## Background
People relearning to walk after a stroke or a spinal injury need many repeated steps. Today two therapists move the legs by hand and tire within minutes. Clinics need a powered gait trainer: two exoskeleton legs, driven at hip and knee, in a wheeled walking frame. Training starts with steps in the air and goes on to steps on the floor, when the frame rolls with the user.

## Goals
- Carry a user of 100 kg who leans on the forearms, hangs in the harness or stands on one foot support.
- Move the hip from 15° back to 35° forward, with the knee bent as in a swing, and the knee from 0 to 60°, both at 120°/s or more.
- Move a passive leg of 14 kg, counted as 6 kg at the sole.
- Let the therapist change the lower leg's length by at least 100 mm, in steps of 20 mm or less.
- Keep a 275 mm shoe clear of the frame.
- Let the user enter from the rear.
- Hold the legs when power fails or is cut, and let a therapist free them without tools.

## Constraints
- 100 a year.
- Passes a clinic door 900 mm wide with the wheels turned any way; at most 1.2 m long and 55 kg.
- 24 V battery supply, 500 W rated, 2 hours' use on a charge.
- Indoor use, wiped with disinfectant; the straps under the thighs come off for washing.
- Exposed moving parts keep the 25 mm finger gap of ISO 13854.
- The maker is a small workshop for rehabilitation equipment, used to tube, sheet and machined work. It has no steel moulds or press tools.

## Design

## What the user does to the machine

Three cases of 1000 N size the structure: on the forearm pad, in the leg straps, and on one foot plate. The last is the hard one. The foot plate's middle lies 108 mm inboard of the leg's rods, so it bends the leg sideways with 108 N m.

For the drives, 6 kg at the sole, 0.83 m below and 0.03 m ahead of the hip at the longest shank, gives 6 × 9.81 × (0.83 × sin 40° + 0.03 × cos 40°) = 33 N m if the leg is held straight at 40°. At the knee, with the shank level, it gives 21 N m, and 28 N m at the longest shank. I size all drives for 40 N m rated and 80 N m peak.

## Choices that set the layout

| Question | Taken | Rejected | Why it loses |
|---|---|---|---|
| Knee drive | In the hip housing, with a push rod to the knee | On the knee | Reducer, motor and brake alone put 1.7 kg on the swinging leg, and power cables cross the hip |
| Motor | Beside its reducer, joined by a belt | On the reducer's axis | Motor, brake and encoder put the cover more than 370 mm from the middle, outside the frame's 367 |
| Low tie between the frame's sides | One tube at the front | Another at the rear | It bars the user's way in |
| Thigh length | Fixed, 360 mm | Telescopic | The push rod would have to change by the same amount each time |

Two bent tube hoops form the top rails. Each hip unit hangs from a rail on a flat drive plate, so drives, boards and encoders stay still with the frame. No cable crosses a moving joint.

## One drive, used four times

A 32 to 48 tooth belt and a 100 to 1 strain wave reducer give 150 to 1. The 4000 rpm motor then turns the joint at 26.7 rpm, or 160°/s. A motor pulley of 30 teeth would give 150°/s, and leave the straight knee at 119°/s. With two thirds of the torque getting through, 40 N m needs 40 / 150 × 1.5 = 0.40 N m, against the motor's 0.5 N m rating. The peak needs 0.80 N m, against 1.4. A 0.5 N m spring-applied brake holds 75 N m through the ratio. The reducer's own output bearing carries the leg.

## Reaching the knee from the hip

The knee's reducer stands 112 mm behind the hip. Its 50 mm crank and a link turn a rocker on the hip hub. The rocker's 72 mm arm moves the push rod, which turns the shank by a 73 mm lever. The arm stands 20° above the lever, which keeps the bare rods apart for fingers. In return the knee gets 1.26 times the drive's torque when straight and 0.79 times at 70°.

The link is loaded most with the hip fully back and the knee fully bent. The crank is then 25° from the link's line: 80 / (0.05 × sin 25°) = 3.8 kN. The push rod sees about 1.5 kN.

## Toes against the front tube

The low cross tube lies within the leg's swing. A hip limit alone would have to suit the straight knee and would spoil the step. So a horn on the push rod meets a buffered post at 14° of hip flexion with a straight knee, but only at 40° with the knee bent 48°. The same post is the hip's forward stop.

## A whole body on one foot

- Thigh rod, 22 × 15 mm: at its guard screw holes 108,000 / (19 × 15² / 6) = 152 MPa, against about 500 yield for 7075-T6; fatigue at the holes' edges is still to be worked out.
- Drive plate: 15 mm thick from the reducers up to the rail and under the stop posts, 10 mm elsewhere.
- Hanger: a 3 mm channel straddles the rail and is welded along its full length, so the load runs along the thin tube wall and does not dent it.
- Side hoops: 3 mm walls. The front posts' 1.5 mm would see up to 225 MPa beside the hanger welds, against 235 yield; 3 mm brings this to 225 × 1683 / 3003 = 126 MPa, for 4 kg more. The rail nodes are 5 mm thick, so that their spigots fit both tubes.

The other cases are milder. Half the user at mid-span of one 40 × 3 rail gives 500 × 830 / 4 / 3003 = 35 MPa. All of the user at the middle of the 35 mm square cross bar under the pad gives about 77 MPa.

## Shank, ankle and sole

A slider in the shank bar has nine threads at 16 mm pitch and is held by two screws, which gives seven steps, 112 mm in all. The last step sets the sole on the floor. The ankle is passive, ±15°, with two urethane springs. The rear one is 2 mm longer and lifts the toes.

## Stopping and wiring

The stop button's two contacts each hold one of two relays in series. If either relay drops, the drives lose power and all brakes close. A lever through the housing frees each brake by hand. One loom a side runs from the control box along the top rail to a locking plug on the housing.

## How 100 a year shapes the pieces

| Pieces | Material | Process, and what it asks |
|---|---|---|
| Frame | S235 | Tube bent at one radius for each diameter, coped, welded; sheet parts laser cut |
| Control box, cuff shells | Aluminium 5052-H32 | Laser and brake; the cuffs rolled |
| Housing covers, bands, guards | PA12 | Powder printed, 3 mm walls; no mould |
| Drive plates, knee cheeks | Aluminium 6061-T6 | Laser cut; the drive plates' bores, edges and thinner areas milled |
| Thigh and push rods, shank, foot plate | Aluminium 7075-T6 | Flat outlines, cut from plate and milled |
| Hip hub, posts | 42CrMo4 | Turned and milled; hub journal ground |
| Crank, rocker | C45 | Milled |
| Link, cuff bracket | S355 | Laser; the bracket bent |
| Motor shaft, pivot and ankle sleeves | Stainless 303 | Turned |
| Motor housing, ankle fork | Aluminium 6061-T6 | Turned; milled |
| Treads, straps | Rubber, webbing | Cut flat; straps sewn |
| Pad | Plywood, foam, leather | Routed board, foam and cover glued on |

Frameless motors, brakes, reducers, belts, bearings, castors, buckles and the battery are bought.

## Assembly and service

The top frame and the base are welded and coated separately, then clamped by four screws. Each hip unit is built on the bench, hung on two dowels and held by four M8. The housing band, rods, guards, shanks and covers follow, then pad, box and harness. The motor flange is slotted, so a belt slides on and is tightened without removing the reducer. The leg straps unbuckle for washing.

## Check against the brief

| Target | Verdict |
|---|---|
| 100 kg on pad or in harness | Met in cross bar and rails, 77 and 35 MPa against 235 yield; welds and seams to be tested |
| 100 kg on one foot | To be tested: up to 126 MPa estimated beside the hanger welds, against 235 yield; the reducer's output bearing, tilted by 1000 N × 0.15 m = 150 N m, to be checked too |
| Hip 15° back, 35° forward | Met: 20° and 40°, the latter only with 48° of knee |
| Knee 0 to 60° | Met: 0 to 70° |
| 120°/s | Hip met: 160°/s. Knee met at 24 V: 160 / 1.26 = 127°/s when straight, with the hip still; faster as it bends. To be timed with the battery low: under 24 × 120 / 127 = 22.7 V it misses, and the motors need a faster winding. While the hip swings forward at 120°/s, the straightening knee is left (160 − 120) / 1.26 = 32°/s: missed if the buyer wants both at once, which takes 120 × 1.26 + 120 = 271°/s of the knee's drive, so a faster motor and a stronger servo drive |
| 14 kg leg | Hip met: up to about 25 N m, against 40 rated, with the leg's own weight, at 40° of hip and 70° of knee, since the knee drive passes most of the shank's moment to the frame. Knee open until its brake helps: the longest shank, level behind the user, asks for about 36 N m with its own weight, against 32 rated; the peak covers it briefly; for longer the controller must close the knee's brake (step 4), which holds 75 × 0.79 = 59 N m |
| Lower leg 100 mm, steps of 20 | Met: 112 mm, steps of 16 |
| Shoe clear of frame | To be tested: 25 mm estimated |
| Rear entry | Met: no tube across the rear |
| Hold and free the legs | Holding met: 75 N m against 25 at the hip, 59 against 36 at the knee. Levers free the brakes; the hand force that then turns a joint back through 150 to 1 must be worked out |
| 900 mm door | Met: 880 mm with all castors and pedals turned outward |
| 1.2 m long | Met: 1.05 m, castors turned outward |
| 55 kg | 47 kg estimated; to be weighed |
| 24 V, 500 W | Met: the pack gives up to 50 A, against 500 / 24 = 21 A |
| 2 hours | To be tested: 252 Wh allows 126 W on average, 28 W of it for the brakes; if training draws more, the pack must grow |
| Finger gap 25 mm | Missed at the knee's and ankle's stops: the openings close fully, so covers must keep fingers out. How these follow 70° of knee and 30° of ankle without opening new gaps has still to be worked out. Between the rods to be tested: 26 mm estimated at their narrowest |
| Wiping and washing | Leg straps met; the housings are not sealed, so wipe and never spray. Missed on the leather pad and on the fabric cuffs, belts and other straps, which disinfectant soaks and spoils: they need coated covers and webbing |

Weak spots, all still open:

- The fixed thigh and hip height suit a user of about 1.5 m, and only the longest shank reaches the floor. The buyer must say which heights need floor steps; others need new thigh and push rods and another hip height.
- The ankle axis lies just 35 mm above the tread, lower than the user's own; a deeper fork must raise it, with the shank shortened by as much.
- The belt plates stand 359 mm apart, which limits hip width and may shut out users of 100 kg. The buyer must name the widest hips; more room needs slimmer hip units.
- With a whole body on one foot, the foot gives sideways by an estimated 24 mm if both rods share the bending, but 108,000 × 360 × 542 / (71,000 × 6188) = 48 mm if the thigh rod bears it alone, both with the shortest shank; a longer one gives more. Thicker rods would stiffen it.
- The drives swing legs. They cannot hold a whole body on a leg held out in front, so floor and harness must take that weight; the buyer must say if that will do.
- A drive that hits its stop at full speed and peak torque overloads its reducer, which must then be inspected. The servo drives must therefore slow each joint ahead of its stop, which isn't programmed yet.

## Next steps

The model that follows has no covers at the stops yet. All five steps come before its release.

1. Ask about body heights, hip widths, joint speeds and weight on a leg held out in front.
2. Load one foot plate.
3. Cover the stops.
4. Program the slowing and the brake holds.
5. Time the knee with the battery low.

design.py (build123d, millimetres) builds the pieces and their assembly, and ends with product, the parts list, where each made piece names the folder of its shop programs. Its other words: bodies: what moves as one, the first standing still; joins: how the copies of a body hold; joints: a tree, each at 0 in the pose drawn; stops: copies that meet at the end of a range; loops: pins that close a linkage; couples: gears, screws, belts and cables; springs: their two ends; cables: drawn only; order: each copy with the way it comes from, and how far; show: about six seconds of the product at work; carries: the load of its use; yearly: how many are made in a year; spec: the ratings, loads, sizes and flows of such a product; drives: what moves each axis; tools: tool points with their payload; tolerances: datums, sizes and fits that matter, by piece. Part 1 of 4:

FILE: design.py
"""Powered gait trainer: two exoskeleton legs, driven at hip and knee, in a wheeled frame.

The user faces -y and enters from +y. "side" is -1 for the right leg and +1 for the left.
Leg sizes that end in _U are measured outward from the middle plane.
"""
from math import acos, atan2, cos, degrees, hypot, radians, sin, tan

from build123d import *


# ---------------------------------------------------------------- frame
HALF_W, HALF_L, TOP_Z = 330, 415, 1063  # post centres, top rail
HOOP_D, HOOP_WALL, POST_WALL, HOOP_R = 40, 3, 1.5, 85  # walls of the side hoops, which bear the legs, and of the front posts
NODE_Y, NODE_WALL, NODE_SPIGOT = (-205, -105), 5, 6  # seams of the top rail's thick-walled length at the cross bar
RAIL_D, RAIL_Z, TUBE_WALL, THIN_WALL = 30, 695, 1.5, 1.2  # walls of the top frame, and of side rails and cross tube
RAIL_HALF = HALF_L - 14
CROSS_D, CROSS_Z, CROSS_HALF, CROSS_CAP_T = 76, 194, 365, 2
SOCKET_D, SOCKET_WALL, SOCKET_BORE, SOCKET_TOP, SOCKET_SCREWS = 46, 3.5, 40.4, 288, (254, 276)
SOCKET_HOLE, WELD_NUT_H, SOCKET_SCREW_L = SOCKET_D + 0.2, 5, 50
FOOT_Z = 141  # top of the castor plates, where the front posts stand
CASTOR_PLATE, CASTOR_PLATE_R, CASTOR_HOLES, DRAIN_D = (60, 88, 5), 5, (44, 70), 12
CASTOR_STRIP, CASTOR_STRIP_R = (56, 13, 6), 2
CASTOR_H, INSERT_FLANGE, INSERT_L, STEM_D = 120, 2, 30, 12
WHEEL_D, WHEEL_W, CASTOR_W, TRAIL, TYRE_T = 100, 19, 72, 34, 5
CASTOR_HEADINGS = (-40, 34, -42, -35)  # front right, front left, rear right, rear left
HANGER_Y, HANGER_L, HANGER_W, HANGER_WALL, HANGER_R, HANGER_PITCH = 118, 110, 39.4, 3, 3, 26
NUT_PLATE, NUT_PLATE_R = (100, 25, 8), 3
HANGER_DOWEL, HANGER_DOWEL_PLAY = (6, 24), (0.2, 0.5)  # the hip unit hangs on two while it is screwed on; play in hanger and nut plate
RAIL_SCREW_Y, RIVET_NUT = -255, (9, 14, 13, 1.5)  # keeps the front loop in its place; body and flange of its nut

# top frame
BAR_D, BAR_Y, STAY_Y = 35, -145, -245  # cross bar and stays under the pad
BAR_HALF, STAY_GAP = HALF_W - 11, 10
HANDLE_X, HANDLE_Y, HANDLE_WALL, HANDLE_R, HANDLE_RISE, HANDLE_LEAN = 227, -383, 1.5, 60, 168, 28
GRIP_D, GRIP_L = 44, 106
PAD_SLEEVE_D, PAD_SLEEVE_WALL, PAD_SLEEVE_HOLE = 12, 2.5, 12.2
PAD_SCREWS = [(s * x, y) for s in (-1, 1) for x, y in ((215, BAR_Y), (270, STAY_Y))]

# control box
DECK_T, DECK_HALF, DECK_Y = 2.5, 290, (-270, -126)
DECK_Z = TOP_Z + BAR_D / 2
BOX_HALF, BOX_FRONT, BOX_REAR, BOX_T, BOX_R, POST_L = 171, -365, -165, 1.5, 18, 70
FLOOR_Z = DECK_Z - POST_L  # upper face of the box floor
POSTS = [(s * 144, y) for s in (-1, 1) for y in (-185, -345)]
STOP_AT, STOP_HOLE, POWER_AT, POWER_HOLE = (-77, -308), 16.2, (90, -316), 19.2
DISPLAY_AT, DISPLAY_BODY, DISPLAY_BEZEL = (5, -318), (100.5, 55), (112, 66)
DISPLAY_CUT = tuple(size + 1 for size in DISPLAY_BODY)
GLAND_X, GLAND_Z, GLAND_HOLE = 128, 1028, 16.2
LOOM, LOOM_U, LOOM_Y = 7, 305, (-116, -20)  # along the inside of the top rail
CHARGE_AT, CHARGE_HOLE, VENT_D, VENT_SINK = (-260, 1042), 16.2, 6, 6.8
BATTERY, BATTERY_Y = (200, 75, 62), -212
STRAP_W, STRAP_FOOT, STRAP_TAB, STRAP_SCREW_X = 30, 22, 17, 116
STRAP_ROOM = (BATTERY[0] + 1, BATTERY[1] + 1, BATTERY[2] + 2)
BATTERY_PAD = (180, STRAP_W, 3)  # squeezed by a third
RELAYS, FUSE_AT, LUG_PITCH = ((102, -300), (136, -300)), (-118, -290), 48
MAIN_BOARD, MAIN_HOLES, MAIN_AT = (110, 60), (102, 52), (0, -312)
BOARD_T, BOARD_LIFT, MAIN_LIFT, BOARD_CORNER, BOARD_HOLE = 1.6, 6, 8, 2, 3.2
MAIN_PLUGS = {"battery": (-19, 19), "relay contacts": (-1, 19), "right hip": (35, 23), "left hip": (35, 12), "power button": (4, 0.5), "display": (-44, -14),
              "stop button": (2, -24), "coil A": (33, -21), "coil B": (42, -21), "charge": (-42.5, 23)}

# forearm pad
PAD_Z, PAD_H, PAD_EDGE, PAD_CORNER, PAD_BOARD_T, PAD_SKIN = DECK_Z + DECK_T, 67, 38, 46, 12, 1
PAD_HALF = [(110, -275), (185, -335), (305, -335), (305, -70), (190, -70), (130, -122)]
TEE_NUT_BARREL, TEE_NUT_FLANGE, TEE_NUT_SEAT, TEE_NUT_SINK = 7.6, 19, 20, 1.5

# ---------------------------------------------------------------- hip housing
HIP_Y, HIP_Z = 54, 847
LOBES = [((HIP_Y, HIP_Z), 109), ((145, 838), 100), ((196, 932), 76)]  # the outline is their hull
INLAY_R, INLAY_T, DISC_AT, DISC_D = (70, 71, 60), 1, (129, 865), 133
FACE_U, SEAM_U, BAND_U, INNER_U, SHELL_T = 320, 282, 228, 190, 3
FACE_EDGE, INNER_EDGE = 5, 18
RIB_U, RIB_PITCH, RIB_COUNT = 198, 24, (12, 9)  # inside the inner cover
COVER_SCREWS = ((0, 144), (1, -80), (1, -35), (2, 45))  # lobe and direction; the first starts in the band, clear of the push rod
COVER_SCREW_IN, BOSS_D, COVER_HOLE, COVER_SINK, BAND_SINK = 11, 12, 4.8, 8.5, 6
ROD_SLOT = (172, 313)  # directions from the hip between which the rods leave; its ends stay 25 clear of them
GUARD_R, GUARD_WALL, GUARD_WEB_R, GUARD_U, GUARD_SCREWS = 103, 3, 90, (203, 206, 227), (74, 92)
GUARD_SPAN, GUARD_WINDOW, TRACK_START, GUSSET_START = (150, 356), (217, 250), 185, 223  # directions with a hanging leg
SHUTTER_SPAN, SHUTTER_WINDOW, SHUTTER_PLAY = (-28, 22), (-9.8, 8.8), 0.4  # its ends and its lips, in degrees from the push rod
PLUG_U, PLUG_ALONG, PLUG_HOLE = 250, 32, 16.2
BELT_POST_AT, BELT_LIFT, BELT_BOSS, BELT_PLATE = (75, 43), 4, 22, (108, 52, 4)  # from the hip; the rear strap runs behind the waist belt
BELT_HEX, BELT_PIN, BELT_THREAD, BELT_SQUEEZE = 14, 10, 14, 0.4
PLATE_U, PLATE_T, PLATE_GAP, TONGUE_W, TONGUE_BLEND = 270, 10, 4.5, 100, 30
TONGUE_PLAY, BAND_NOSE_R = 1, 1  # where the tongue leaves the housing band
NECK_T, NECK_Y, NECK_Z = 15, (22, 185), 872  # the drive plate is thicker where it takes the leg's sideways moment up to the hanger
PLATE_BAY, PLATE_WINDOWS = (66, 153, 243), (((63, 742), (56, 100)), ((145, 776), (56, 32)))  # cut away where it carries nothing
PLATE_OUT = PLATE_U + PLATE_T
NECK_U = PLATE_OUT - NECK_T

# ---------------------------------------------------------------- drives
CRANK_Y = 166  # axis of the knee reducer, level with the hip
REDUCER_D, REDUCER_FLANGE, REDUCER_FLANGE_T, REDUCER_PCD, REDUCER_RATIO = 74, 95, 8, 84, 100
OUTPUT_H, OUTPUT_PCD, OUTPUT_PILOT, INPUT_H, INPUT_PCD = 19, 46, 31, 31.5, 27.5
OUTPUT_U = PLATE_U - OUTPUT_H
BELT_PITCH, BELT_W, BELT_C, BELT_DIR, MOTOR_TEETH, REDUCER_TEETH = 3, 9, 91.2, 60, 32, 48  # HTD 3M, 303 long
PULLEY_W, PULLEY_HUB = 12.7, 7.5
PULLEY_U = PLATE_U + INPUT_H
MOTOR_D, MOTOR_L, MOTOR_HOLE, MOTOR_FLANGE, MOTOR_CORNER, MOTOR_FLANGE_T = 70, 24, 74, 72, 92, 6
MOTOR_PCD, MOTOR_SLOT, SHIELD_PCD, SHIELD_T, LEAD_R = 82, 3, 65, 8, 26.5
SHIELD_D, SEAT_OVER = 73, 0.005  # the shield still passes the drive plate; k5 bearing seats
STATOR_D, STATOR_TOP, STACK, ROTOR_BORE = 60, -3, 10, 33
BRAKE_D, BRAKE_L, BRAKE_PCD = 46, 27, 40
RELEASE_DIR, RELEASE_Z, RELEASE_LUG, RELEASE_L, RELEASE_SLOT = 50, 10.2, 30, 48, (8, 14)  # hand release, either side of the belt's direction
SHIELD_Z = -MOTOR_L - SHIELD_T  # motor frame: z = 0 on the drive plate, +z toward the pulley
FRONT_BEARING_Z, REAR_BEARING_Z, SHAFT_END, SHAFT_TIP = 3, -29, -59.8, 34
WAVE_D, WAVE_BORE, WAVE_T, WAVE_H = 21.6, 17.8, 0.3, 1.2  # 2.06 high when free
SHAFT_FLAT, SHAFT_FLATS = 3.5, ((SHAFT_END, -33), (15, 22))
MAGNET_D, MAGNET_T = 5, 2
ENCODER_BOARD, ENCODER_HOLES, ENCODER_POST = (-7, 38, 22), (26, 7.5), 30  # from, to, width; along, across
ENCODER_HOLE = 3.05  # the screws centre the board
ENCODER_DIR, BRACKET_W, BRACKET_T, BRACKET_R, BRACKET_SPAN, BRACKET_SCREW = 25, 24, 2, 2, (18, 52, 68), 63
BRACKET_U, SPACER_L, CLINCH_D = 198.5, 3, 4.2
BRACKET_DOWEL, BRACKET_DOWEL_PITCH = (3, 12), 16
DRIVE_BOARD, DRIVE_HOLES, DRIVE_AT = (78, 44), (70, 36), ((63, 781), (145, 781))
DRIVE_PLUGS = {"supply": (-24.5, 17.5), "phases": (17.5, 16.7), "brake": (26.5, -17.8), "bus": (-35.2, -6), "motor encoder": (-6, -18), "joint encoder": (6, -18)}
ENCODER_PLUG = (34.1, 0)
SLOT_W, SLOT_L, FEED_SLOT_L, FEED_SLOT_AT = 11.5, 42, 26, (8, 913)  # cable ways, too narrow for a finger
GROMMET_T = 1
FLANGE_D, FLANGE_T, ARM_ROOT_R, EYE_R, CRANK_R, HEAD_D, HEAD_SINK = 58, 8, 20, 12, 50, 8, 4.2
JOURNAL_D, SQUARE, SQUARE_R, SQUARE_PLAY = 24.97, 19, 3.5, 0.06
PINCH_R, PINCH_LUG, SLIT_W = 27, (34, 26), 1.5  # the thigh's head is slit, and an M6 screw draws it tight on the square
CAP_D, CAP_T, CAP_SCREWS, CAP_SINK = 30, 4, 8, 9
HIP_LUG_DIR, CRANK_DIR = 159, 245  # with a straight, hanging leg
STOP_R, STOP_D, STOP_HEX, STOP_BODY, STOP_L, BUFFER_D, BUFFER_L, STOP_OVER = 62, 14, 22, 8, 22, 22, 13, 2
STOP_PAD, STOP_LOBE = 26, 30  # the drive plate keeps its full thickness under each stop post, and a lobe round the hip's
RELIEFS = {8: (6.3, 2), 12: (9.6, 3)}  # behind the posts' threads
# The toes may not reach the cross tube: a horn on the push rod meets the reach post's buffer when the hip is flexed too far for the knee's bend.
# That is at 14 degrees of hip with a straight knee, 20 with 10, 30 with 30 and 40 with 48, and leaves 25 ahead of a 275 shoe at every length of shank.
# The same buffer is the hip's forward stop.
REACH_AT, REACH_HEX, REACH_COLLAR, REACH_D, REACH_BUFFER = (-9, 65), 27, 10, 18, (25, 46)  # from the hip
HORN_AT, HORN_R, HORN_TIP = (-5, 30), 25, 44  # its flank's centre from the push rod's head, its radius, and the direction in which it ends
ROCKER_U, ROCKER_T, ROCKER_HUB, ROCKER_L, ROCKER_EYE = 226, 8, 40, 15.3, 14
ROCKER_BUSH, THRUST_WASHER = (25, 28, 16.5, 35, 1.5), (44, 26, 1.5)  # bushes: bore, outside, length, flange and its thickness
LINK_T, LINK_W, LINK_BOW = 6, 20, 15
LINK_U = (OUTPUT_U - FLANGE_T + ROCKER_U + ROCKER_T) / 2

# ---------------------------------------------------------------- legs
HIP_RANGE, KNEE_RANGE, ANKLE_RANGE = (-20, 40), (0, 70), 15  # flexion is positive
POSE, TOE_UP = {-1: (0, 1), 1: (-4, 0)}, 6
THIGH, SHANK, SHANK_AHEAD = 360, 324, 30
# The rocker's arm stands 20 degrees above the knee's lever, so that the rods stay more than 25 apart over the knee's whole range and crush no finger (ISO 13854).
LEVER, ARM = (-67, 29), (-52, 50)  # from the knee and from the hip to the push rod's pivots
ROD_U, ROD_W, ROD_T, ROD_EYE, THIGH_HEAD, ROD_EDGE = 217, 22, 15, 16, 22, 0.8
ROD_SET, ROD_BEND = (12, -32), 50  # from the push rod's head to its bend
NOSE = (19, 8, 16)  # the knee's stops: where the nose starts, and its tip's top and bottom under the pivot
ROD_BUSH, ROD_WASHER, LARGE_WASHER = (18, 20, 12), (32, 18, 1.5), (28, 9, 3)  # the thrust washers beside each eye take the leg's sideways moment
LINK_BUSH, ANKLE_BUSH, BUSH_LEAD = (12, 14, 7, 20, 1), (15, 17, 9, 23, 1), 1  # the seats' chamfers clear the bend under the flange
SLEEVE_PLAY, SLEEVE_BORE, GAP, SHORT_SLEEVE = 0.06, 8.2, 18.2, 8
CHEEK_T, CHEEK_OVAL, CHEEK_AT, CHEEK_TAIL, CHEEK_SCREWS = 6, (57, 39), (-34, 12), (40, 92), (62, 80)
DOWEL_D, DOWEL_SEAT, DOWEL_L, DOWEL_DROP = 6, 5.97, 28, 26  # with the cheek bolts it carries the knee's torque into the shank
BAR_W, BAR_T, BAR_STEP, BAR_END, CHANNEL_W, CHANNEL_TOP, CLAMP_SCREW = 34, 22, 96, 272, 24, 104, 248
TONGUE_T, TONGUE_L, SLIDER_HEAD, SLIDER_PITCH, SLIDER_HOLES = 18, 214, 46, 16, 9  # the last of seven steps sets the sole on the floor
SLIDER_T, SLIDER_HEEL, HEEL_LAND, SLIDER_THREAD, SLIDER_PLAY = 20, 14, 4, 12, 0.2
FORK_W, FORK_DROP, FORK_SCREWS, ANKLE_GAP, FORK_PLAY, FORK_LEAD = 36, 38, (12.5, 12), 22.5, 0.1, 1.5
SPRING_Y, SPRING_POCKET = 8, 14.5
# Urethane, 160 N/mm. The front spring is 26 long when free and the rear one 28, so that they hold a limp foot 3 degrees toe-up; a stop squeezes them by 24 % at most.
SPRING_D, SPRING_BORE = 12.5, 4.5
SOLE_T, SOLE_W, SOLE_IN, SOLE_TOE, SOLE_HEEL, HEEL_R, TOE_R, TREAD_T, TREAD_INSET = 10, 110, 105, 126, 84, 35, 10, 3, 2
SOLE_ARM_W = 44  # the leg bears a user who stands on one foot plate
SOLE_SLOTS, SOLE_SLOT_W, SOLE_SLOT_PITCH = ((-116, -38), (34, 70)), 20, 30  # three under the toes and three under the heel, between the treads
FOOT_STRAP_W, FOOT_STRAP_T, ARCH_R, STRAP_EAR = 26, 3, 35, 8  # the ear is the webbing beyond a screw
TOE_Y, TOE_RISE, INSTEP_Y, INSTEP_RISE, INSTEP_LEAN, BUCKLE_Y = -88, 78, 34, 125, 20, 44  # the bindings' screws along the foot, and their heights
BUCKLE_BASE = 1.5  # of the lever buckles on foot and cuff
LADDER_W, LADDER_T, LADDER_PITCH, LADDER_L, LADDER_DROOP, LADDER_AHEAD, BUCKLE_RISE = 16, 2.5, 4, 240, 33, 55, 48
CUFF_AHEAD, CUFF_BRACKET, CUFF_BRACKET_R, CUFF_TIP_U, CUFF_SCREW = 63, (40, 6), 14, 120, (131, 9)
CUFF_U, CUFF_W, CUFF_R, CUFF_PAD_T, CUFF_SHELL_T = 112, 120, 33, 5, 3
CUFF_PAD, CUFF_SHELL = (190, 72, 25), (100, 20, 10)  # height, length of a wing, corner radius
CUFF_DROP, CUFF_STRAP_DROPS, CUFF_STRAP, CUFF_BUCKLE_L = 92, (110, 160), (38, 2), 30

# ---------------------------------------------------------------- harness
WEB_W, WEB_T, MESH_T, LOOP_T, LOOP_Y = 50, 3, 4, 2.5, (-290, 210)
LAP, LOOP_TAIL, LOOP_END, SLIDE_AT, SLIDE_L = 75, 125, 90, 36, 24  # a box-stitched lap; a loop's long and short end, and the slide that closes it
SHOULDER_W, SLING_W, SHOULDER_U = 90, 64, 317  # where shoulder and leg straps are padded
LATCH_DROP, LATCH_REACH, BUCKLE_L = 9, 44, 16  # a tongue's strap starts this far under and beyond the middle of the socket's adjuster
BELT_SPAN = (272, -20)

# ---------------------------------------------------------------- worked out
KNEE_Z = HIP_Z - THIGH
ANKLE_Y, ANKLE_Z = HIP_Y - SHANK_AHEAD, KNEE_Z - SHANK
FORK_FLOOR = SLIDER_HEEL * cos(radians(ANKLE_RANGE)) + (FORK_W / 2 - HEEL_LAND) * sin(radians(ANKLE_RANGE))
SPRING_L = {e: FORK_DROP - SLIDER_HEEL / cos(radians(TOE_UP)) + e * SPRING_Y * tan(radians(TOE_UP)) for e in (-1, 1)}  # front and rear
ANKLE_U = ROD_U + GAP / 2 - BAR_T + SLIDER_T / 2
SOLE_Z = ANKLE_Z - FORK_DROP - SOLE_T
CHEEK_IN, CHEEK_OUT = ROD_U - GAP / 2 - CHEEK_T, ROD_U + GAP / 2 + CHEEK_T
HUB_L, JOURNAL_END = OUTPUT_U - ROD_U + ROD_T / 2, OUTPUT_U - ROD_U - ROD_T / 2
MAGNET_Z = HUB_L + CAP_T
PITCH = {3: 0.5, 4: 0.7, 5: 0.8, 6: 1, 8: 1.25, 12: 1.75}
CLEAR = {3: 3.4, 4: 4.5, 5: 5.5, 6: 6.6, 8: 9}
UP, DOWN = (Align.CENTER, Align.CENTER, Align.MIN), (Align.CENTER, Align.CENTER, Align.MAX)
SIDES = (-1, 1)


def polar(r, angle, centre=(0, 0)):
    return centre[0] + r * cos(radians(angle)), centre[1] + r * sin(radians(angle))


def circle_of(r, count, start=0, centre=(0, 0)):
    return [polar(r, start + 360 * k / count, centre) for k in range(count)]


def corners(w, h, centre=(0, 0)):
    return [(centre[0] + a * w / 2, centre[1] + b * h / 2) for a in SIDES for b in SIDES]


def plus(a, b):
    return a[0] + b[0], a[1] + b[1]


def minus(a, b):
    return a[0] - b[0], a[1] - b[1]


def direction(v):
    return degrees(atan2(v[1], v[0])) % 360


def turned(v, angle, centre=(0, 0)):
    return polar(hypot(*v), direction(v) + angle, centre)


def between(a, b, opposite):
    """The angle between two sides of a triangle."""
    return degrees(acos((a**2 + b**2 - opposite**2) / (2 * a * b)))


PUSH_EYES = [(0, 0), minus(plus(LEVER, (0, -THIGH)), ARM)]


def linkage(knee):
    """How far the rocker and the push rod have turned against the thigh at this flexion of the knee."""
    low = turned(LEVER, knee, (0, -THIGH))
    rocker = direction(low) - between(hypot(*ARM), hypot(*low), hypot(*PUSH_EYES[1])) - direction(ARM)
    return rocker, direction(minus(low, turned(ARM, rocker))) - direction(PUSH_EYES[1])


def push_line(knee):
    """The push rod's lower pivot, and the direction in which it rises from there, with the thigh hanging from the origin."""
    return turned(LEVER, knee, (0, -THIGH)), direction(minus(ROD_SET, PUSH_EYES[1])) + linkage(knee)[1]


SHUTTER_R = GUARD_R - 1.5 * GUARD_WALL - SHUTTER_PLAY


def shutter_dir(knee):
    """The direction in which the push rod passes through the shutter."""
    low, way = push_line(knee)
    return way + 90 + degrees(acos(hypot(*low) * sin(radians(direction(low) - way)) / SHUTTER_R))


AXES = [(HIP_Y, HIP_Z), (CRANK_Y, HIP_Z)]
MOTORS = [polar(BELT_C, BELT_DIR, axis) for axis in AXES]
SLOT_AT = ((MOTORS[0][0] + MOTORS[1][0]) / 2, MOTORS[0][1])
STOP_LEAD = STOP_OVER + between(CRANK_R, STOP_R, EYE_R + BUFFER_D / 2)
STOP_PINS = [polar(STOP_R, way - HIP_RANGE[0] + STOP_LEAD, axis) for way, axis in zip((HIP_LUG_DIR, CRANK_DIR + linkage(KNEE_RANGE[1])[0]), AXES)]
COVER_POSTS = [polar(LOBES[k][1] - COVER_SCREW_IN, a, LOBES[k][0]) for k, a in COVER_SCREWS]
HANGER_SCREWS = [HANGER_Y + (k - 1.5) * HANGER_PITCH for k in range(4)]
HANGER_DOWELS = [HANGER_Y + s * HANGER_PITCH for s in SIDES]
BRACKET_FEET = [polar(BRACKET_SCREW, ENCODER_DIR, axis) for axis in AXES]
BRACKET_DOWELS = [polar(s * BRACKET_DOWEL_PITCH / 2, ENCODER_DIR + 90, foot) for foot in BRACKET_FEET for s in SIDES]
BELT_POSTS = [plus(AXES[0], at) for at in (REACH_AT, BELT_POST_AT)]  # the waist belt hangs on the reach post and the belt post
WAIST_Y, WAIST_Z = [sum(pair) / 2 for pair in zip(*BELT_POSTS)]
RELEASE_DIRS = [BELT_DIR + RELEASE_DIR, BELT_DIR - RELEASE_DIR]  # of hip and knee
RELEASE_U = PLATE_OUT + SHIELD_Z - RELEASE_Z
PINCH_DIR = HIP_LUG_DIR - 45  # through a corner of the square
LINK_PIN = polar(CRANK_R, CRANK_DIR)
SLIDER_ROW = [SHANK - CLAMP_SCREW + k * SLIDER_PITCH for k in range(SLIDER_HOLES)]


def tangent(a, b):
    """Direction of the outward normal of the line that touches circles a and b, going round anticlockwise."""
    (p, r), (q, s) = a, b
    return degrees(atan2(q[1] - p[1], q[0] - p[0]) - acos((r - s) / hypot(q[0] - p[0], q[1] - p[1])))


FLANK_DIR = tangent(LOBES[2], LOBES[0])
PLUG_AT = polar(PLUG_ALONG, FLANK_DIR - 90, polar(LOBES[0][1], FLANK_DIR, LOBES[0][0]))


# ================================================================ sketches and features that pieces share
def hull(circles):
    """The outline round circles that are listed anticlockwise."""
    ways = [tangent(a, b) for a, b in zip(circles, circles[1:] + circles[:1])]
    with BuildSketch() as sketch:
        with BuildLine():
            for k, (centre, r) in enumerate(circles):
                CenterArc(centre, r, ways[k - 1], (ways[k] - ways[k - 1]) % 360)
                after, s = circles[(k + 1) % len(circles)]
                Line(polar(r, ways[k], centre), polar(s, ways[k], after))
        make_face()
    return sketch.sketch


def egg(inset=0):
    return hull([(centre, r - inset) for centre, r in LOBES])


def sector(centre, inner, outer, start, end):
    with BuildSketch() as plan:
        with BuildLine():
            arcs = [CenterArc(centre, r, start, end - start) for r in (inner, outer)]
            for share in (0, 1):
                Line(*[arc @ share for arc in arcs])
        make_face()
    return plan.sketch


def round_inside_corners(sketch, radius):
    """The sketch with each of its re-entrant corners rounded."""
    face = sketch.face()
    inner = [v for v in face.outer_wire().vertices()
             if sum(face.is_inside((*polar(0.4, a, (v.X, v.Y)), 0)) for a in range(1, 360, 6)) > 31]
    return Sketch([face.fillet_2d(radius, inner)]) if inner else sketch


def stepped(start, *steps, edge=0.4, bore=False):
    """Points (r, z) along a turned face: steps of (diameter, end), each outer corner chamfered."""
    points, way = [], -1 if bore else 1
    for k, (d, end) in enumerate(steps):
        proud = [j not in range(len(steps)) or way * (d - steps[j][0]) > 2 * edge for j in (k - 1, k + 1)]
        points += [(d / 2 - way * edge, start), (d / 2, start + edge)] if proud[0] else [(d / 2, start)]
        points += [(d / 2, end - edge), (d / 2 - way * edge, end)] if proud[1] else [(d / 2, end)]
        start = end
    return points


def section(outside, inside=None):
    """Half the section of a turned piece, ready to revolve about z."""
    inside = inside or [(0, outside[0][1]), (0, outside[-1][1])]
    with BuildSketch(Plane.XZ) as sketch:
        Polygon(*outside, *inside[::-1], align=None)
    return sketch.sketch


def tapped(d, depth):
    """A blind tapped hole at the current locations, with its tap drill three pitches deeper."""
    Hole(d / 2, depth)
    Hole((d - PITCH[d]) / 2, depth + 3 * PITCH[d])


def run(length, width=0):
    """A straight row of a strip; it may taper to a new width."""
    return 0, length, width


def bend(angle, radius, slant=0):
    """Inside radius; a positive angle turns toward +z. Webbing may be folded on a line that slants across it."""
    return angle, radius, slant


def strip_place(thick, rows, share=1):
    """Where a strip has come to after these rows, or a share of the last."""
    at = Location()
    for k, (angle, size, slant) in enumerate(rows, 1):
        part, mid = share if k == len(rows) else 1, (size + thick / 2) * (1 if angle > 0 else -1)
        drift = -radians(angle * part) * mid * tan(radians(slant))
        at *= Rot(0, 0, slant) * Pos(0, drift, mid) * Rot(0, -angle * part, 0) * Pos(0, 0, -mid) * Rot(0, 0, -slant) if angle else Pos(size * part, 0, 0)
    return at


def strip_lines(edges, rows):
    """The two ends (x, y) of the line across a strip at its start and after each row."""
    slants = [0, *[more if angle else 0 for angle, _, more in rows], 0]
    lines = []
    for k, (angle, _, more) in enumerate([run(0), *rows]):
        edges = about(more) if more and not angle else edges
        lines.append([(-y * tan(radians(slants[k] or slants[k + 1])), y) for y in edges])
    return lines


def strip(thick, edges, rows):
    """Sheet or webbing that starts along +x, its middle on z = 0."""
    def across(at, a, b):
        return Face(Wire.make_polygon([(at * Pos(*p, z * thick / 2)).position for p, z in ((a, -1), (b, -1), (b, 1), (a, 1))]))

    lines = strip_lines(edges, rows)
    with BuildPart() as band:
        for k, (angle, size, slant) in enumerate(rows):
            at, mid = Plane(strip_place(thick, rows[:k])), (size + thick / 2) * (1 if angle > 0 else -1)
            if not angle:
                loft([across(strip_place(thick, rows[:j]), *lines[j]) for j in (k, k + 1)], ruled=True)
            elif slant:
                loft([across(strip_place(thick, rows[:k + 1], j / 12), *lines[k]) for j in range(13)])
            else:
                revolve(across(at.location, *lines[k]), Axis(at.from_local_coords((0, 0, mid)), at.y_dir * (-1 if angle > 0 else 1)), abs(angle))
    return band.part


def about(width):
    return -width / 2, width / 2


def ring(outer, bore, length):
    with BuildPart() as part:
        Cylinder(outer / 2, length, align=UP)
        Hole(bore / 2)
    return part.part


def other_hand(left):
    with BuildPart() as right:
        add(left)
        mirror(about=Plane.XY, mode=Mode.REPLACE)
    return right.part


# ================================================================ frame
def hoop_tube(wall, y, foot, seam):
    """In the plane x = 0: up from a foot at y, and along the top rail to a seam."""
    with BuildPart() as tube:
        with BuildLine(Plane.YZ):
            FilletPolyline((y, foot), (y, TOP_Z), (seam, TOP_Z), radius=HOOP_R)
        with BuildSketch(Plane.XY.offset(foot)):
            with Locations((0, y)):
                Circle(HOOP_D / 2)
                Circle(HOOP_D / 2 - wall, mode=Mode.SUBTRACT)
        sweep()
    return tube.part


def make_side_hoop():
    return hoop_tube(HOOP_WALL, HALF_L, CASTOR_H + INSERT_FLANGE, NODE_Y[1])


def make_front_post():
    with BuildPart() as post:
        add(hoop_tube(POST_WALL, -HALF_L, FOOT_Z, NODE_Y[0]))
        with Locations(*[(0, -HALF_L + HOOP_D / 2, z) for z in SOCKET_SCREWS]):
            Cylinder(CLEAR[6] / 2, HOOP_D / 2, rotation=(90, 0, 0), mode=Mode.SUBTRACT)
        with Locations((0, RAIL_SCREW_Y, TOP_Z)):  # on the inner side it vents the stay
            Cylinder(RIVET_NUT[0] / 2, 2 * HOOP_D, rotation=(0, 90, 0), mode=Mode.SUBTRACT)
    return post.part


NODE_L = NODE_Y[1] - NODE_Y[0]
HOOP_SPIGOT_D, POST_SPIGOT_D = [HOOP_D - 2 * wall - 0.3 for wall in (HOOP_WALL, POST_WALL)]
NODE_OUTSIDE = stepped(-NODE_SPIGOT, (POST_SPIGOT_D, 0), (HOOP_D, NODE_L), (HOOP_SPIGOT_D, NODE_L + NODE_SPIGOT), edge=0.6)


def make_rail_node():
    """Passes the top rail's twist into the cross bar; its spigots centre the tubes and back their butt welds."""
    with BuildPart() as node:
        revolve(section(NODE_OUTSIDE), Axis.Z)
        Hole(HOOP_D / 2 - NODE_WALL)
    return node.part


def coped_tube(d, wall, start, end, copes):
    """A tube along x, cut to lie against upright tubes: copes of (x, diameter)."""
    with BuildPart() as tube:
        with BuildSketch(Plane.YZ.offset(start)):
            Circle(d / 2)
            Circle(d / 2 - wall, mode=Mode.SUBTRACT)
        extrude(amount=end - start)
        for x, mate in copes:
            with Locations((x, 0)):
                Cylinder(mate / 2, 2 * d, mode=Mode.SUBTRACT)
    return tube.part


def make_side_rail():
    return coped_tube(RAIL_D, THIN_WALL, -RAIL_HALF, RAIL_HALF, [(s * HALF_L, HOOP_D) for s in SIDES])


def make_cross_tube():
    return coped_tube(CROSS_D, THIN_WALL, -CROSS_HALF, CROSS_HALF, [(s * HALF_W, SOCKET_HOLE) for s in SIDES])


def make_cross_tube_cap():
    with BuildPart() as cap:
        Cylinder(CROSS_D / 2, CROSS_CAP_T, align=UP)
    return cap.part


def make_leg_socket():
    """Runs right through the cross tube and down to the castor plate; it is bored after welding."""
    with BuildPart() as socket:
        add(ring(SOCKET_D, SOCKET_BORE, SOCKET_TOP - FOOT_Z))
        with Locations(*[(0, SOCKET_D / 2, z - FOOT_Z) for z in SOCKET_SCREWS]):
            Cylinder(CLEAR[6] / 2, SOCKET_D / 2, rotation=(90, 0, 0), mode=Mode.SUBTRACT)
    return socket.part


def make_castor_plate():
    with BuildPart() as plate:
        with BuildSketch():
            RectangleRounded(*CASTOR_PLATE[:2], CASTOR_PLATE_R)
            with Locations(*corners(*CASTOR_HOLES)):
                Circle(CLEAR[6] / 2, mode=Mode.SUBTRACT)
            Circle(DRAIN_D / 2, mode=Mode.SUBTRACT)  # vent and drain
        extrude(amount=CASTOR_PLATE[2])
    return plate.part


STRIP_HOLES = [(s * CASTOR_HOLES[0] / 2, 0) for s in SIDES]


def make_castor_strip():
    """Welded on a castor plate, it takes two of the castor's screws."""
    with BuildPart() as nut:
        with BuildSketch():
            RectangleRounded(*CASTOR_STRIP[:2], CASTOR_STRIP_R)
            with Locations(*STRIP_HOLES):
                Circle(6 / 2, mode=Mode.SUBTRACT)  # M6
        extrude(amount=CASTOR_STRIP[2])
    return nut.part


INSERT_OUTSIDE = stepped(0, (HOOP_D, INSERT_FLANGE), (HOOP_SPIGOT_D, INSERT_L))


def make_castor_insert():
    with BuildPart() as insert:
        revolve(section(INSERT_OUTSIDE), Axis.Z)
        Hole(STEM_D / 2)  # M12 castor stem
    return insert.part


def box_tube(w, h, wall, length):
    with BuildPart() as tube:
        with BuildSketch(Plane.YZ):
            RectangleRounded(w, h, wall + 1)
            RectangleRounded(w - 2 * wall, h - 2 * wall, 1, mode=Mode.SUBTRACT)
        extrude(amount=length / 2, both=True)
    return tube.part


HANGER_BEND, HANGER_MIDDLE = HANGER_R + HANGER_WALL, (HOOP_D - HANGER_WALL) / 2
HANGER_ROWS = [run(HANGER_W - HANGER_BEND), bend(90, HANGER_R), run(HOOP_D - 2 * HANGER_BEND), bend(90, HANGER_R), run(HANGER_W - HANGER_BEND)]
HANGER_HOLES = {d: [(HANGER_W, y - HANGER_Y, HANGER_MIDDLE) for y in row]
                for d, row in ((CLEAR[8], HANGER_SCREWS), (HANGER_DOWEL[0] + HANGER_DOWEL_PLAY[0], HANGER_DOWELS))}


def make_hanger():
    """A channel that straddles the top rail; the drive plate hangs on its +x face.

    Both flanges are welded full length, each groove filled to the rail's crown and dressed flush, so that they pull along its thin wall and do not dent it.
    """
    with BuildPart() as hanger:
        add(strip(HANGER_WALL, about(HANGER_L), HANGER_ROWS))
        for d, spots in HANGER_HOLES.items():
            with Locations(*[Location(at, (0, 90, 0)) for at in spots]):
                Hole(d / 2, 2 * HANGER_WALL)
    return hanger.part


def make_nut_plate():
    """Welded in the hanger at both ends."""
    with BuildPart() as plate:
        with BuildSketch():
            RectangleRounded(*NUT_PLATE[:2], NUT_PLATE_R)
            with GridLocations(HANGER_PITCH, 0, len(HANGER_SCREWS), 1):
                Circle(8 / 2, mode=Mode.SUBTRACT)  # M8
            with Locations(*[(y - HANGER_Y, 0) for y in HANGER_DOWELS]):
                Circle((HANGER_DOWEL[0] + HANGER_DOWEL_PLAY[1]) / 2, mode=Mode.SUBTRACT)
        extrude(amount=NUT_PLATE[2])
    return plate.part


def make_cross_bar():
    """Along x; its z is the frame's y."""
    with BuildPart() as bar:
        add(box_tube(BAR_D, BAR_D, TUBE_WALL, 2 * BAR_HALF))
        with Locations(*[(s * HALF_W, 0) for s in SIDES]):
            Cylinder(HOOP_D / 2, 2 * BAR_D, mode=Mode.SUBTRACT)
        with Locations(*[(x, 0) for x, y in PAD_SCREWS if y == BAR_Y]):
            Cylinder(PAD_SLEEVE_HOLE / 2, 2 * BAR_D, rotation=(90, 0, 0), mode=Mode.SUBTRACT)
    return bar.part


STAY_ENDS, STAY_COPES = (HANDLE_X + STAY_GAP, BAR_HALF), [(HANDLE_X, BAR_D), (HALF_W, HOOP_D)]


def make_stay():
    with BuildPart() as stay:
        add(coped_tube(BAR_D, TUBE_WALL, *STAY_ENDS, STAY_COPES))
        with Locations((PAD_SCREWS[-1][0], 0)):
            Cylinder(PAD_SLEEVE_HOLE / 2, 2 * BAR_D, rotation=(90, 0, 0), mode=Mode.SUBTRACT)
    return stay.part


def make_pad_sleeve():  # keeps a pad screw from crushing its tube
    return ring(PAD_SLEEVE_D, PAD_SLEEVE_D - 2 * PAD_SLEEVE_WALL, BAR_D)


HANDLE_RUN = BAR_Y - BAR_D / 2 - HANDLE_Y


def make_handle():
    """Starts at the cross bar along +x and turns up along +z."""
    with BuildPart() as handle:
        with BuildLine(Plane.XZ):
            FilletPolyline((0, 0), (HANDLE_RUN, 0), (HANDLE_RUN, HANDLE_RISE), radius=HANDLE_R)
        with BuildSketch(Plane.YZ):
            Circle(BAR_D / 2)
            Circle(BAR_D / 2 - HANDLE_WALL, mode=Mode.SUBTRACT)
        sweep()
    return handle.part


# ================================================================ control box and pad
def deck_plan():
    """Without the studs' holes, which are drilled."""
    with BuildSketch() as plan:
        with Locations((0, (BOX_FRONT + BOX_REAR) / 2)):
            RectangleRounded(2 * BOX_HALF + 2, BOX_REAR - BOX_FRONT + 2, 3)
        with Locations((0, sum(DECK_Y) / 2)):
            RectangleRounded(2 * DECK_HALF, DECK_Y[1] - DECK_Y[0], 8)
        with Locations(DISPLAY_AT):
            RectangleRounded(*DISPLAY_CUT, 2, mode=Mode.SUBTRACT)
        for d, spots in ((STOP_HOLE, [STOP_AT]), (POWER_HOLE, [POWER_AT]), (CLEAR[6], PAD_SCREWS)):
            with Locations(*spots):
                Circle(d / 2, mode=Mode.SUBTRACT)
    return plan.sketch


def make_deck():
    """Lid of the control box; its wings lie between the top frame and the pad."""
    with BuildPart() as deck:
        extrude(deck_plan(), DECK_T)
        with Locations(*POSTS):
            Hole(4 / 2)  # self-clinching M4 studs
    return deck.part


BOX_H = POST_L + BOX_T
GLAND_HOLES = [(s * GLAND_X, GLAND_Z - DECK_Z) for s in SIDES]


def box_end_plan(glands=()):
    """Hangs from the deck at y = 0."""
    with BuildSketch() as plan:
        Rectangle(2 * BOX_HALF, BOX_H, align=(Align.CENTER, Align.MAX))
        fillet(plan.vertices().group_by(Axis.Y)[0], BOX_R + BOX_T)
        for at in glands:
            with Locations(at):
                Circle(GLAND_HOLE / 2, mode=Mode.SUBTRACT)
    return plan.sketch


def make_box_wall():
    with BuildPart() as wall:
        extrude(box_end_plan(), BOX_T / 2, both=True)
    return wall.part


def make_box_back():
    with BuildPart() as back:
        extrude(box_end_plan(GLAND_HOLES), BOX_T / 2, both=True)
    return back.part


FLOOR_HALF, FLOOR_EDGES = BOX_HALF - BOX_T - BOX_R, (BOX_FRONT + BOX_T, BOX_REAR - BOX_T)
FLOOR_ROWS = [run(POST_L - BOX_R), bend(90, BOX_R), run(2 * FLOOR_HALF), bend(90, BOX_R), run(POST_L - BOX_R)]
STRAP_SCREWS = [(s * STRAP_SCREW_X, BATTERY_Y) for s in SIDES]
LUG_SCREWS = [polar(s * LUG_PITCH / 2, way, at) for at, way in ((RELAYS[0], 90), (RELAYS[1], 90), (FUSE_AT, 0)) for s in SIDES]
VENTS = [(12 * k, -352) for k in range(-5, 6)]  # for air and the buzzer
FLOOR_HOLES = [(CLEAR[4], POSTS + STRAP_SCREWS + LUG_SCREWS), (CLEAR[3], corners(*MAIN_HOLES, MAIN_AT)), (VENT_D, VENTS)]


def make_box_floor():
    """Floor and both sides, with the frame's x and y."""
    with BuildPart() as floor:
        with Locations(Location((BOX_T / 2 - BOX_HALF, 0, POST_L + BOX_T / 2), (0, 90, 0))):
            add(strip(BOX_T, FLOOR_EDGES, FLOOR_ROWS))
        for d, spots in FLOOR_HOLES:
            with Locations(*spots):
                Cylinder(d / 2, 2 * BOX_T, mode=Mode.SUBTRACT)
        with Locations(*[Location((*at, -BOX_T / 2), (180, 0, 0)) for at in VENTS]):
            CounterSinkHole(VENT_D / 2, VENT_SINK / 2, BOX_T, counter_sink_angle=90)
        with Locations((BOX_HALF, CHARGE_AT[0], CHARGE_AT[1] - FLOOR_Z + BOX_T / 2)):
            Cylinder(CHARGE_HOLE / 2, 4 * BOX_T, rotation=(0, 90, 0), mode=Mode.SUBTRACT)
    return floor.part


STRAP_RISE = STRAP_ROOM[2] - 3 * BOX_T
STRAP_ROWS = [run(STRAP_FOOT), bend(90, BOX_T), run(STRAP_RISE), bend(-90, BOX_T), run(STRAP_ROOM[0] - 2 * BOX_T),
              bend(-90, BOX_T), run(STRAP_RISE), bend(90, BOX_T), run(STRAP_FOOT)]
TAB_ROWS = [run(STRAP_TAB), bend(-90, BOX_T), run(STRAP_ROOM[1] - 2 * BOX_T), bend(-90, BOX_T), run(STRAP_TAB)]
STRAP_HALF = STRAP_ROOM[0] / 2 + 2 * BOX_T + STRAP_FOOT


def make_battery_strap():
    with BuildPart() as strap:
        add(strip(BOX_T, about(STRAP_W), STRAP_ROWS))
        with Locations(Plane((STRAP_HALF, -(STRAP_ROOM[1] + BOX_T) / 2, STRAP_ROOM[2] - STRAP_TAB - 1.5 * BOX_T), x_dir=(0, 0, 1), z_dir=(0, -1, 0))):
            add(strip(BOX_T, about(STRAP_W), TAB_ROWS))
        with Locations(*[(STRAP_HALF + x, 0) for x, y in STRAP_SCREWS]):
            Cylinder(CLEAR[4] / 2, 2 * BOX_T, mode=Mode.SUBTRACT)
    return strap.part


def pad_plan(inset=0):
    with BuildSketch() as plan:
        Polygon(*PAD_HALF, *[(-x, y) for x, y in PAD_HALF[::-1]], align=None)
        fillet(plan.vertices(), PAD_CORNER)
        if inset:
            offset(amount=-inset)
    return plan.sketch


def cushion(inset, bottom):
    with BuildPart() as form:
        extrude(Pos(0, 0, bottom) * pad_plan(inset), PAD_H - inset - bottom, dir=(0, 0, 1))
        fillet(form.edges().group_by(Axis.Z)[-1], PAD_EDGE - inset)
    return form.part


def make_pad_board():
    with BuildPart() as board:
        extrude(pad_plan(PAD_SKIN), PAD_BOARD_T, dir=(0, 0, 1))
        with Locations(*[(x, y, PAD_BOARD_T) for x, y in PAD_SCREWS]):
            CounterBoreHole(TEE_NUT_BARREL / 2, TEE_NUT_SEAT / 2, TEE_NUT_SINK)
    return board.part


def make_pad_foam():
    return cushion(PAD_SKIN, PAD_BOARD_T)


def make_pad_cover():
    with BuildPart() as cover:
        add(cushion(0, 0))
        add(cushion(PAD_SKIN, -1), mode=Mode.SUBTRACT)
    return cover.part

# ================================================================ hip housing
# Its pieces are drawn with the frame's y and z as x and y. In the shells z is the distance from the middle plane.
def posts(start, end, first=0):
    """The screw posts, each tied to the wall by a web."""
    with BuildPart() as part:
        with BuildSketch(Plane.XY.offset(start)):
            for at, (lobe, way) in zip(COVER_POSTS[first:], COVER_SCREWS[first:]):
                with Locations(Location(at, way)):
                    Circle(BOSS_D / 2)
                    Rectangle(COVER_SCREW_IN - SHELL_T / 2, SHELL_T, align=(Align.MIN, Align.CENTER))
        extrude(amount=end - start)
    return part.part


def dish(rim, face, edge, inset=0):
    """The housing's form from a rim to a face with a round edge."""
    way = 1 if face > rim else -1
    with BuildPart() as form:
        extrude(Pos(0, 0, rim) * egg(inset), abs(face - rim) - inset, dir=(0, 0, way))
        fillet(form.edges().group_by(Axis.Z)[-1 if way > 0 else 0], edge - inset)
    return form.part


def inlay_plan(play=0):
    with BuildSketch() as plan:
        add(hull([(centre, r + play) for (centre, _), r in zip(LOBES, INLAY_R)]))
        with Locations(DISC_AT):
            Circle(DISC_D / 2 - play, mode=Mode.SUBTRACT)
    return plan.sketch


def make_left_outer_cover():
    with BuildPart() as cover:
        add(dish(SEAM_U, FACE_U, FACE_EDGE))
        add(dish(SEAM_U, FACE_U, FACE_EDGE, SHELL_T), mode=Mode.SUBTRACT)
        add(posts(SEAM_U, FACE_U - SHELL_T / 2 - 0.5))
        with Locations(*[(*at, PLATE_OUT) for at in COVER_POSTS]):
            Cylinder(BOSS_D / 2 - 1, SEAM_U - PLATE_OUT, align=UP)
            Cylinder(5 / 2, 12, align=UP, mode=Mode.SUBTRACT)  # M4 heat-set inserts
        extrude(Pos(0, 0, FACE_U) * inlay_plan(0.3), INLAY_T, dir=(0, 0, -1), mode=Mode.SUBTRACT)
    return cover.part


def make_right_outer_cover():
    return other_hand(make_left_outer_cover())


def make_cover_inlay():
    with BuildPart() as inlay:
        extrude(inlay_plan(), INLAY_T / 2, both=True)
    return inlay.part


def band_plan(gap=False):
    """The band's wall. At the gap for the drive plate's tongue it ends in two round noses."""
    with BuildSketch() as plan:
        add(egg())
        add(egg(SHELL_T), mode=Mode.SUBTRACT)
        if gap:
            add(offset(drive_plate_outline(), TONGUE_PLAY, mode=Mode.PRIVATE), mode=Mode.SUBTRACT)
            by_the_tongue = plan.vertices().filter_by_position(Axis.Y, HIP_Z, TOP_Z)
            fillet([by_the_tongue.filter_by(lambda v: s * (v.X - HANGER_Y) > 0).sort_by(Axis.X, reverse=s < 0)[0] for s in SIDES], BAND_NOSE_R)
    return plan.sketch


def make_left_housing_band():
    with BuildPart() as band:
        extrude(Pos(0, 0, BAND_U) * band_plan(), NECK_U - 0.5 - BAND_U, dir=(0, 0, 1))
        extrude(Pos(0, 0, BAND_U) * band_plan(gap=True), SEAM_U - 0.3 - BAND_U, dir=(0, 0, 1))
        add(posts(BAND_U, PLATE_U))
        shelf = sector(AXES[0], GUARD_R - GUARD_WALL, 200, 250, ROD_SLOT[1] + 2) & egg(1)  # shuts the way past the slot guard
        extrude(Pos(0, 0, BAND_U) * shelf, SHELL_T, dir=(0, 0, 1))
        with Locations(*[(*at, PLATE_U) for at in COVER_POSTS]):
            Hole(COVER_HOLE / 2)
        with Locations((*COVER_POSTS[0], BAND_U)):
            Cylinder(COVER_SINK / 2, BAND_SINK, align=UP, mode=Mode.SUBTRACT)
        with Locations(Plane((*PLUG_AT, PLUG_U), z_dir=(*polar(1, FLANK_DIR), 0))):
            Cylinder(PLUG_HOLE / 2, 4 * SHELL_T, mode=Mode.SUBTRACT)
        with BuildSketch(*[Plane((*at, RELEASE_U), x_dir=(0, 0, 1), z_dir=(*polar(1, way), 0)) for at, way in zip(MOTORS, RELEASE_DIRS)]):  # for the brakes' levers
            SlotOverall(*RELEASE_SLOT[::-1])
        extrude(amount=RELEASE_LUG + RELEASE_L, mode=Mode.SUBTRACT)
    return band.part


def make_right_housing_band():
    return other_hand(make_left_housing_band())


def rib_plan():
    """A grid, with a frame round each encoder bracket."""
    brackets = [Location(polar(sum(BRACKET_SPAN[:2]) / 2, ENCODER_DIR, axis), ENCODER_DIR) for axis in AXES]
    room = BRACKET_SPAN[1] - BRACKET_SPAN[0] + 8, BRACKET_W + 4
    with BuildSketch() as plan:
        with Locations((HIP_Y + 2.5 * RIB_PITCH, HIP_Z + RIB_PITCH)):
            with GridLocations(RIB_PITCH, 0, RIB_COUNT[0], 1):
                Rectangle(SHELL_T, 400)
            with GridLocations(0, RIB_PITCH, 1, RIB_COUNT[1]):
                Rectangle(400, SHELL_T)
        with Locations(*brackets):
            Rectangle(*[size + 2 * SHELL_T for size in room])
            Rectangle(*room, mode=Mode.SUBTRACT)
    return plan.sketch


def make_left_inner_cover():
    """The user's hip leans on it: it is ribbed, and its bosses bear on the shoulders of the reach post and the belt post."""
    with BuildPart() as cover:
        add(dish(BAND_U, INNER_U, INNER_EDGE))
        add(dish(BAND_U, INNER_U, INNER_EDGE, SHELL_T), mode=Mode.SUBTRACT)
        fence = sector(AXES[0], GUARD_R + 2, 200, ROD_SLOT[1] - 1, ROD_SLOT[1] + 2)
        ribs = [extrude(Pos(0, 0, INNER_U) * plan, top - INNER_U, dir=(0, 0, 1), mode=Mode.PRIVATE) for plan, top in ((fence, BAND_U), (rib_plan(), RIB_U))]
        for rib in (posts(INNER_U, BAND_U, first=1), *ribs):
            add(rib & dish(BAND_U, INNER_U, INNER_EDGE, 1))
        with Locations(*[(*at, INNER_U) for at in COVER_POSTS[1:]]):
            Cylinder(COVER_SINK / 2, BAND_U - INNER_U - 4, align=UP, mode=Mode.SUBTRACT)
            Hole(COVER_HOLE / 2)
        with Locations(*[(*at, INNER_U - BELT_LIFT) for at in BELT_POSTS]):
            Cylinder(BELT_BOSS / 2, RIB_U - INNER_U + BELT_LIFT, align=UP)
            Hole(BELT_PIN / 2 + 0.4)
        with BuildSketch(Plane.XY.offset(2 * ROD_U - BAND_U)):  # way out for the rods
            Polygon(AXES[0], *[polar(200, a, AXES[0]) for a in (ROD_SLOT[0], sum(ROD_SLOT) / 2 - 20, ROD_SLOT[1])], align=None)
        extrude(amount=BAND_U - INNER_U, mode=Mode.SUBTRACT)
    return cover.part


def make_right_inner_cover():
    return other_hand(make_left_inner_cover())


PLATE_TAPS = {
    3: [p for axis in AXES for p in circle_of(REDUCER_PCD / 2, 12, 0, axis)] + BRACKET_FEET + [p for at in DRIVE_AT for p in corners(*DRIVE_HOLES, at)],
    4: [p for at in MOTORS for p in circle_of(MOTOR_PCD / 2, 4, BELT_DIR + 45, at)],
    8: BELT_POSTS[1:],
    12: [*STOP_PINS, BELT_POSTS[0]],
}
PLATE_DOWELS = {HANGER_DOWEL[0] - 0.03: [(y, TOP_Z) for y in HANGER_DOWELS], BRACKET_DOWEL[0] - 0.02: BRACKET_DOWELS}
PLATE_HOLES = {COVER_HOLE: COVER_POSTS, CLEAR[8]: [(y, TOP_Z) for y in HANGER_SCREWS], REDUCER_D: AXES}


def drive_plate_outline():
    with BuildSketch() as plan:
        add(egg(PLATE_GAP))
        with Locations((HANGER_Y, TOP_Z + HOOP_D / 2)):
            RectangleRounded(TONGUE_W, TOP_Z - HIP_Z, 6, align=(Align.CENTER, Align.MAX))
        for way in (1, -1):  # blends the tongue into the plate
            offset(amount=way * TONGUE_BLEND)
    return plan.sketch


def bay_plan():
    with BuildSketch() as plan:
        add(sector(AXES[0], PLATE_BAY[0], 200, *PLATE_BAY[1:]))
        with Locations(STOP_PINS[0]):
            Circle(STOP_LOBE / 2, mode=Mode.SUBTRACT)
        fillet(plan.vertices(), 10)
    return plan.sketch


def drive_plate_plan():
    with BuildSketch() as plan:
        add(drive_plate_outline())
        add(bay_plan(), mode=Mode.SUBTRACT)
        for at, size in PLATE_WINDOWS:
            with Locations(at):
                RectangleRounded(*size, 8, mode=Mode.SUBTRACT)
        with Locations(*MOTORS):
            Circle(MOTOR_HOLE / 2, mode=Mode.SUBTRACT)
        for at, length in ((SLOT_AT, SLOT_L), (FEED_SLOT_AT, FEED_SLOT_L)):
            with Locations(at):
                SlotOverall(length + 2 * GROMMET_T, SLOT_W + 2 * GROMMET_T, rotation=90, mode=Mode.SUBTRACT)
    return plan.sketch


def neck_plan():
    """Where the drive plate keeps its full thickness: clear of the reducers' flanges and the foot of the hip's encoder bracket."""
    with BuildSketch() as plan:
        with Locations((NECK_Y[0], NECK_Z)):
            Rectangle(NECK_Y[1] - NECK_Y[0], TOP_Z + HOOP_D - NECK_Z, align=(Align.MIN, Align.MIN))
        with Locations(*AXES):
            Circle(REDUCER_FLANGE / 2 + 1.5, mode=Mode.SUBTRACT)
        with Locations(polar(sum(BRACKET_SPAN[1:]) / 2, ENCODER_DIR, AXES[0])):
            Circle(BRACKET_W / 2 + 4, mode=Mode.SUBTRACT)
    return plan.sketch


NECK = neck_plan().face()


def plate_thickness(at):
    return NECK_T if NECK.is_inside(at) or at in STOP_PINS else PLATE_T


def make_left_drive_plate():
    """Carries both drives of a leg. Its flat outer face is z = 0."""
    with BuildPart() as plate:
        extrude(drive_plate_plan(), PLATE_T, dir=(0, 0, -1))
        extrude(drive_plate_plan() & neck_plan(), NECK_T, dir=(0, 0, -1))
        with Locations(*STOP_PINS):
            Cylinder(STOP_PAD / 2, NECK_T, align=DOWN)
        for d, spots in [*PLATE_TAPS.items(), *PLATE_HOLES.items(), *PLATE_DOWELS.items()]:
            with Locations(*spots):
                Hole(d / 2)
    return plate.part


def make_right_drive_plate():
    return other_hand(make_left_drive_plate())


POST_SHOULDER, POST_TIP = NECK_U - RIB_U, NECK_U - INNER_U + BELT_LIFT + WEB_T - BELT_SQUEEZE
PLATE_POSTS = {  # thread and its length, hexagon and its length, then diameters and their ends
    "Stop post": (12, NECK_T, STOP_HEX, STOP_BODY, (STOP_D, STOP_L)),
    "Reach post": (12, NECK_T, REACH_HEX, REACH_COLLAR, (REACH_D, POST_SHOULDER), (BELT_PIN, POST_TIP)),
    "Belt post": (8, NECK_T, BELT_HEX, POST_SHOULDER, (BELT_PIN, POST_TIP)),
}


def post_faces(name):
    d, stud, flats, body, *steps = PLATE_POSTS[name]
    return stepped(-stud, (d, 0), (round(1.17 * flats, 1), body), *steps, edge=0.9)


def plate_post(name, tip_thread=0):
    """Screwed into the drive plate from the inner side, which is z = 0."""
    d, stud, flats, *_ = PLATE_POSTS[name]
    with BuildPart() as post:
        revolve(section(post_faces(name)), Axis.Z)
        with BuildSketch():
            RegularPolygon(flats / 2, 6, major_radius=False)
        extrude(amount=POST_TIP, both=True, mode=Mode.INTERSECT)
        with Locations((0, 0, -RELIEFS[d][1])):
            add(ring(d + 2, *RELIEFS[d]), mode=Mode.SUBTRACT)
        if tip_thread:
            with Locations((0, 0, POST_TIP)):
                tapped(tip_thread, BELT_THREAD)
    return post.part


def make_stop_post():  # stops a drive that runs into it at full speed
    return plate_post("Stop post")


def make_reach_post():  # its buffer takes 4.6 kN from both drives at their peak
    return plate_post("Reach post", 5)


def make_belt_post():
    return plate_post("Belt post", 5)


BELT_PLATE_HOLES, BELT_SINK = corners(*minus(*BELT_POSTS)), 11.3


def belt_plate_plan():
    with BuildSketch() as plan:
        RectangleRounded(*BELT_PLATE[:2], 6)
    return plan.sketch


def make_belt_plate():
    """Keeps a waist belt on its two posts and takes its pull; each side uses two of its holes."""
    with BuildPart() as plate:
        extrude(belt_plate_plan(), BELT_PLATE[2])
        with Locations(*[(*at, BELT_PLATE[2]) for at in BELT_PLATE_HOLES]):
            CounterSinkHole(CLEAR[5] / 2, BELT_SINK / 2, counter_sink_angle=90)
    return plate.part


# ================================================================ servo motor
HOUSING_OUTSIDE = stepped(-MOTOR_L, (MOTOR_D, 0), (MOTOR_CORNER, MOTOR_FLANGE_T), (36, 13))
HOUSING_INSIDE = stepped(-MOTOR_L, (STATOR_D + 0.05, STATOR_TOP), (57.6, FRONT_BEARING_Z), (26, FRONT_BEARING_Z + 8), (21, 13), bore=True)
SHIELD_SCREWS, SHIELD_THREAD = circle_of(SHIELD_PCD / 2, 4, 45), 7


def make_motor_housing():
    with BuildPart() as housing:
        revolve(section(HOUSING_OUTSIDE, HOUSING_INSIDE), Axis.Z)
        Box(MOTOR_FLANGE, MOTOR_FLANGE, 4 * MOTOR_L, mode=Mode.INTERSECT)
        with BuildSketch():  # slots for tightening the belt
            with Locations(*circle_of(MOTOR_PCD / 2, 4, 45)):
                SlotCenterToCenter(MOTOR_SLOT, CLEAR[4])
        extrude(amount=MOTOR_FLANGE_T, mode=Mode.SUBTRACT)
        with Locations(*[Location((*at, -MOTOR_L), (180, 0, 0)) for at in SHIELD_SCREWS]):
            tapped(3, SHIELD_THREAD)
    return housing.part


SHIELD_OUTSIDE = stepped(SHIELD_Z, (SHIELD_D, -MOTOR_L), (STATOR_D + 0.02, -MOTOR_L + 2))
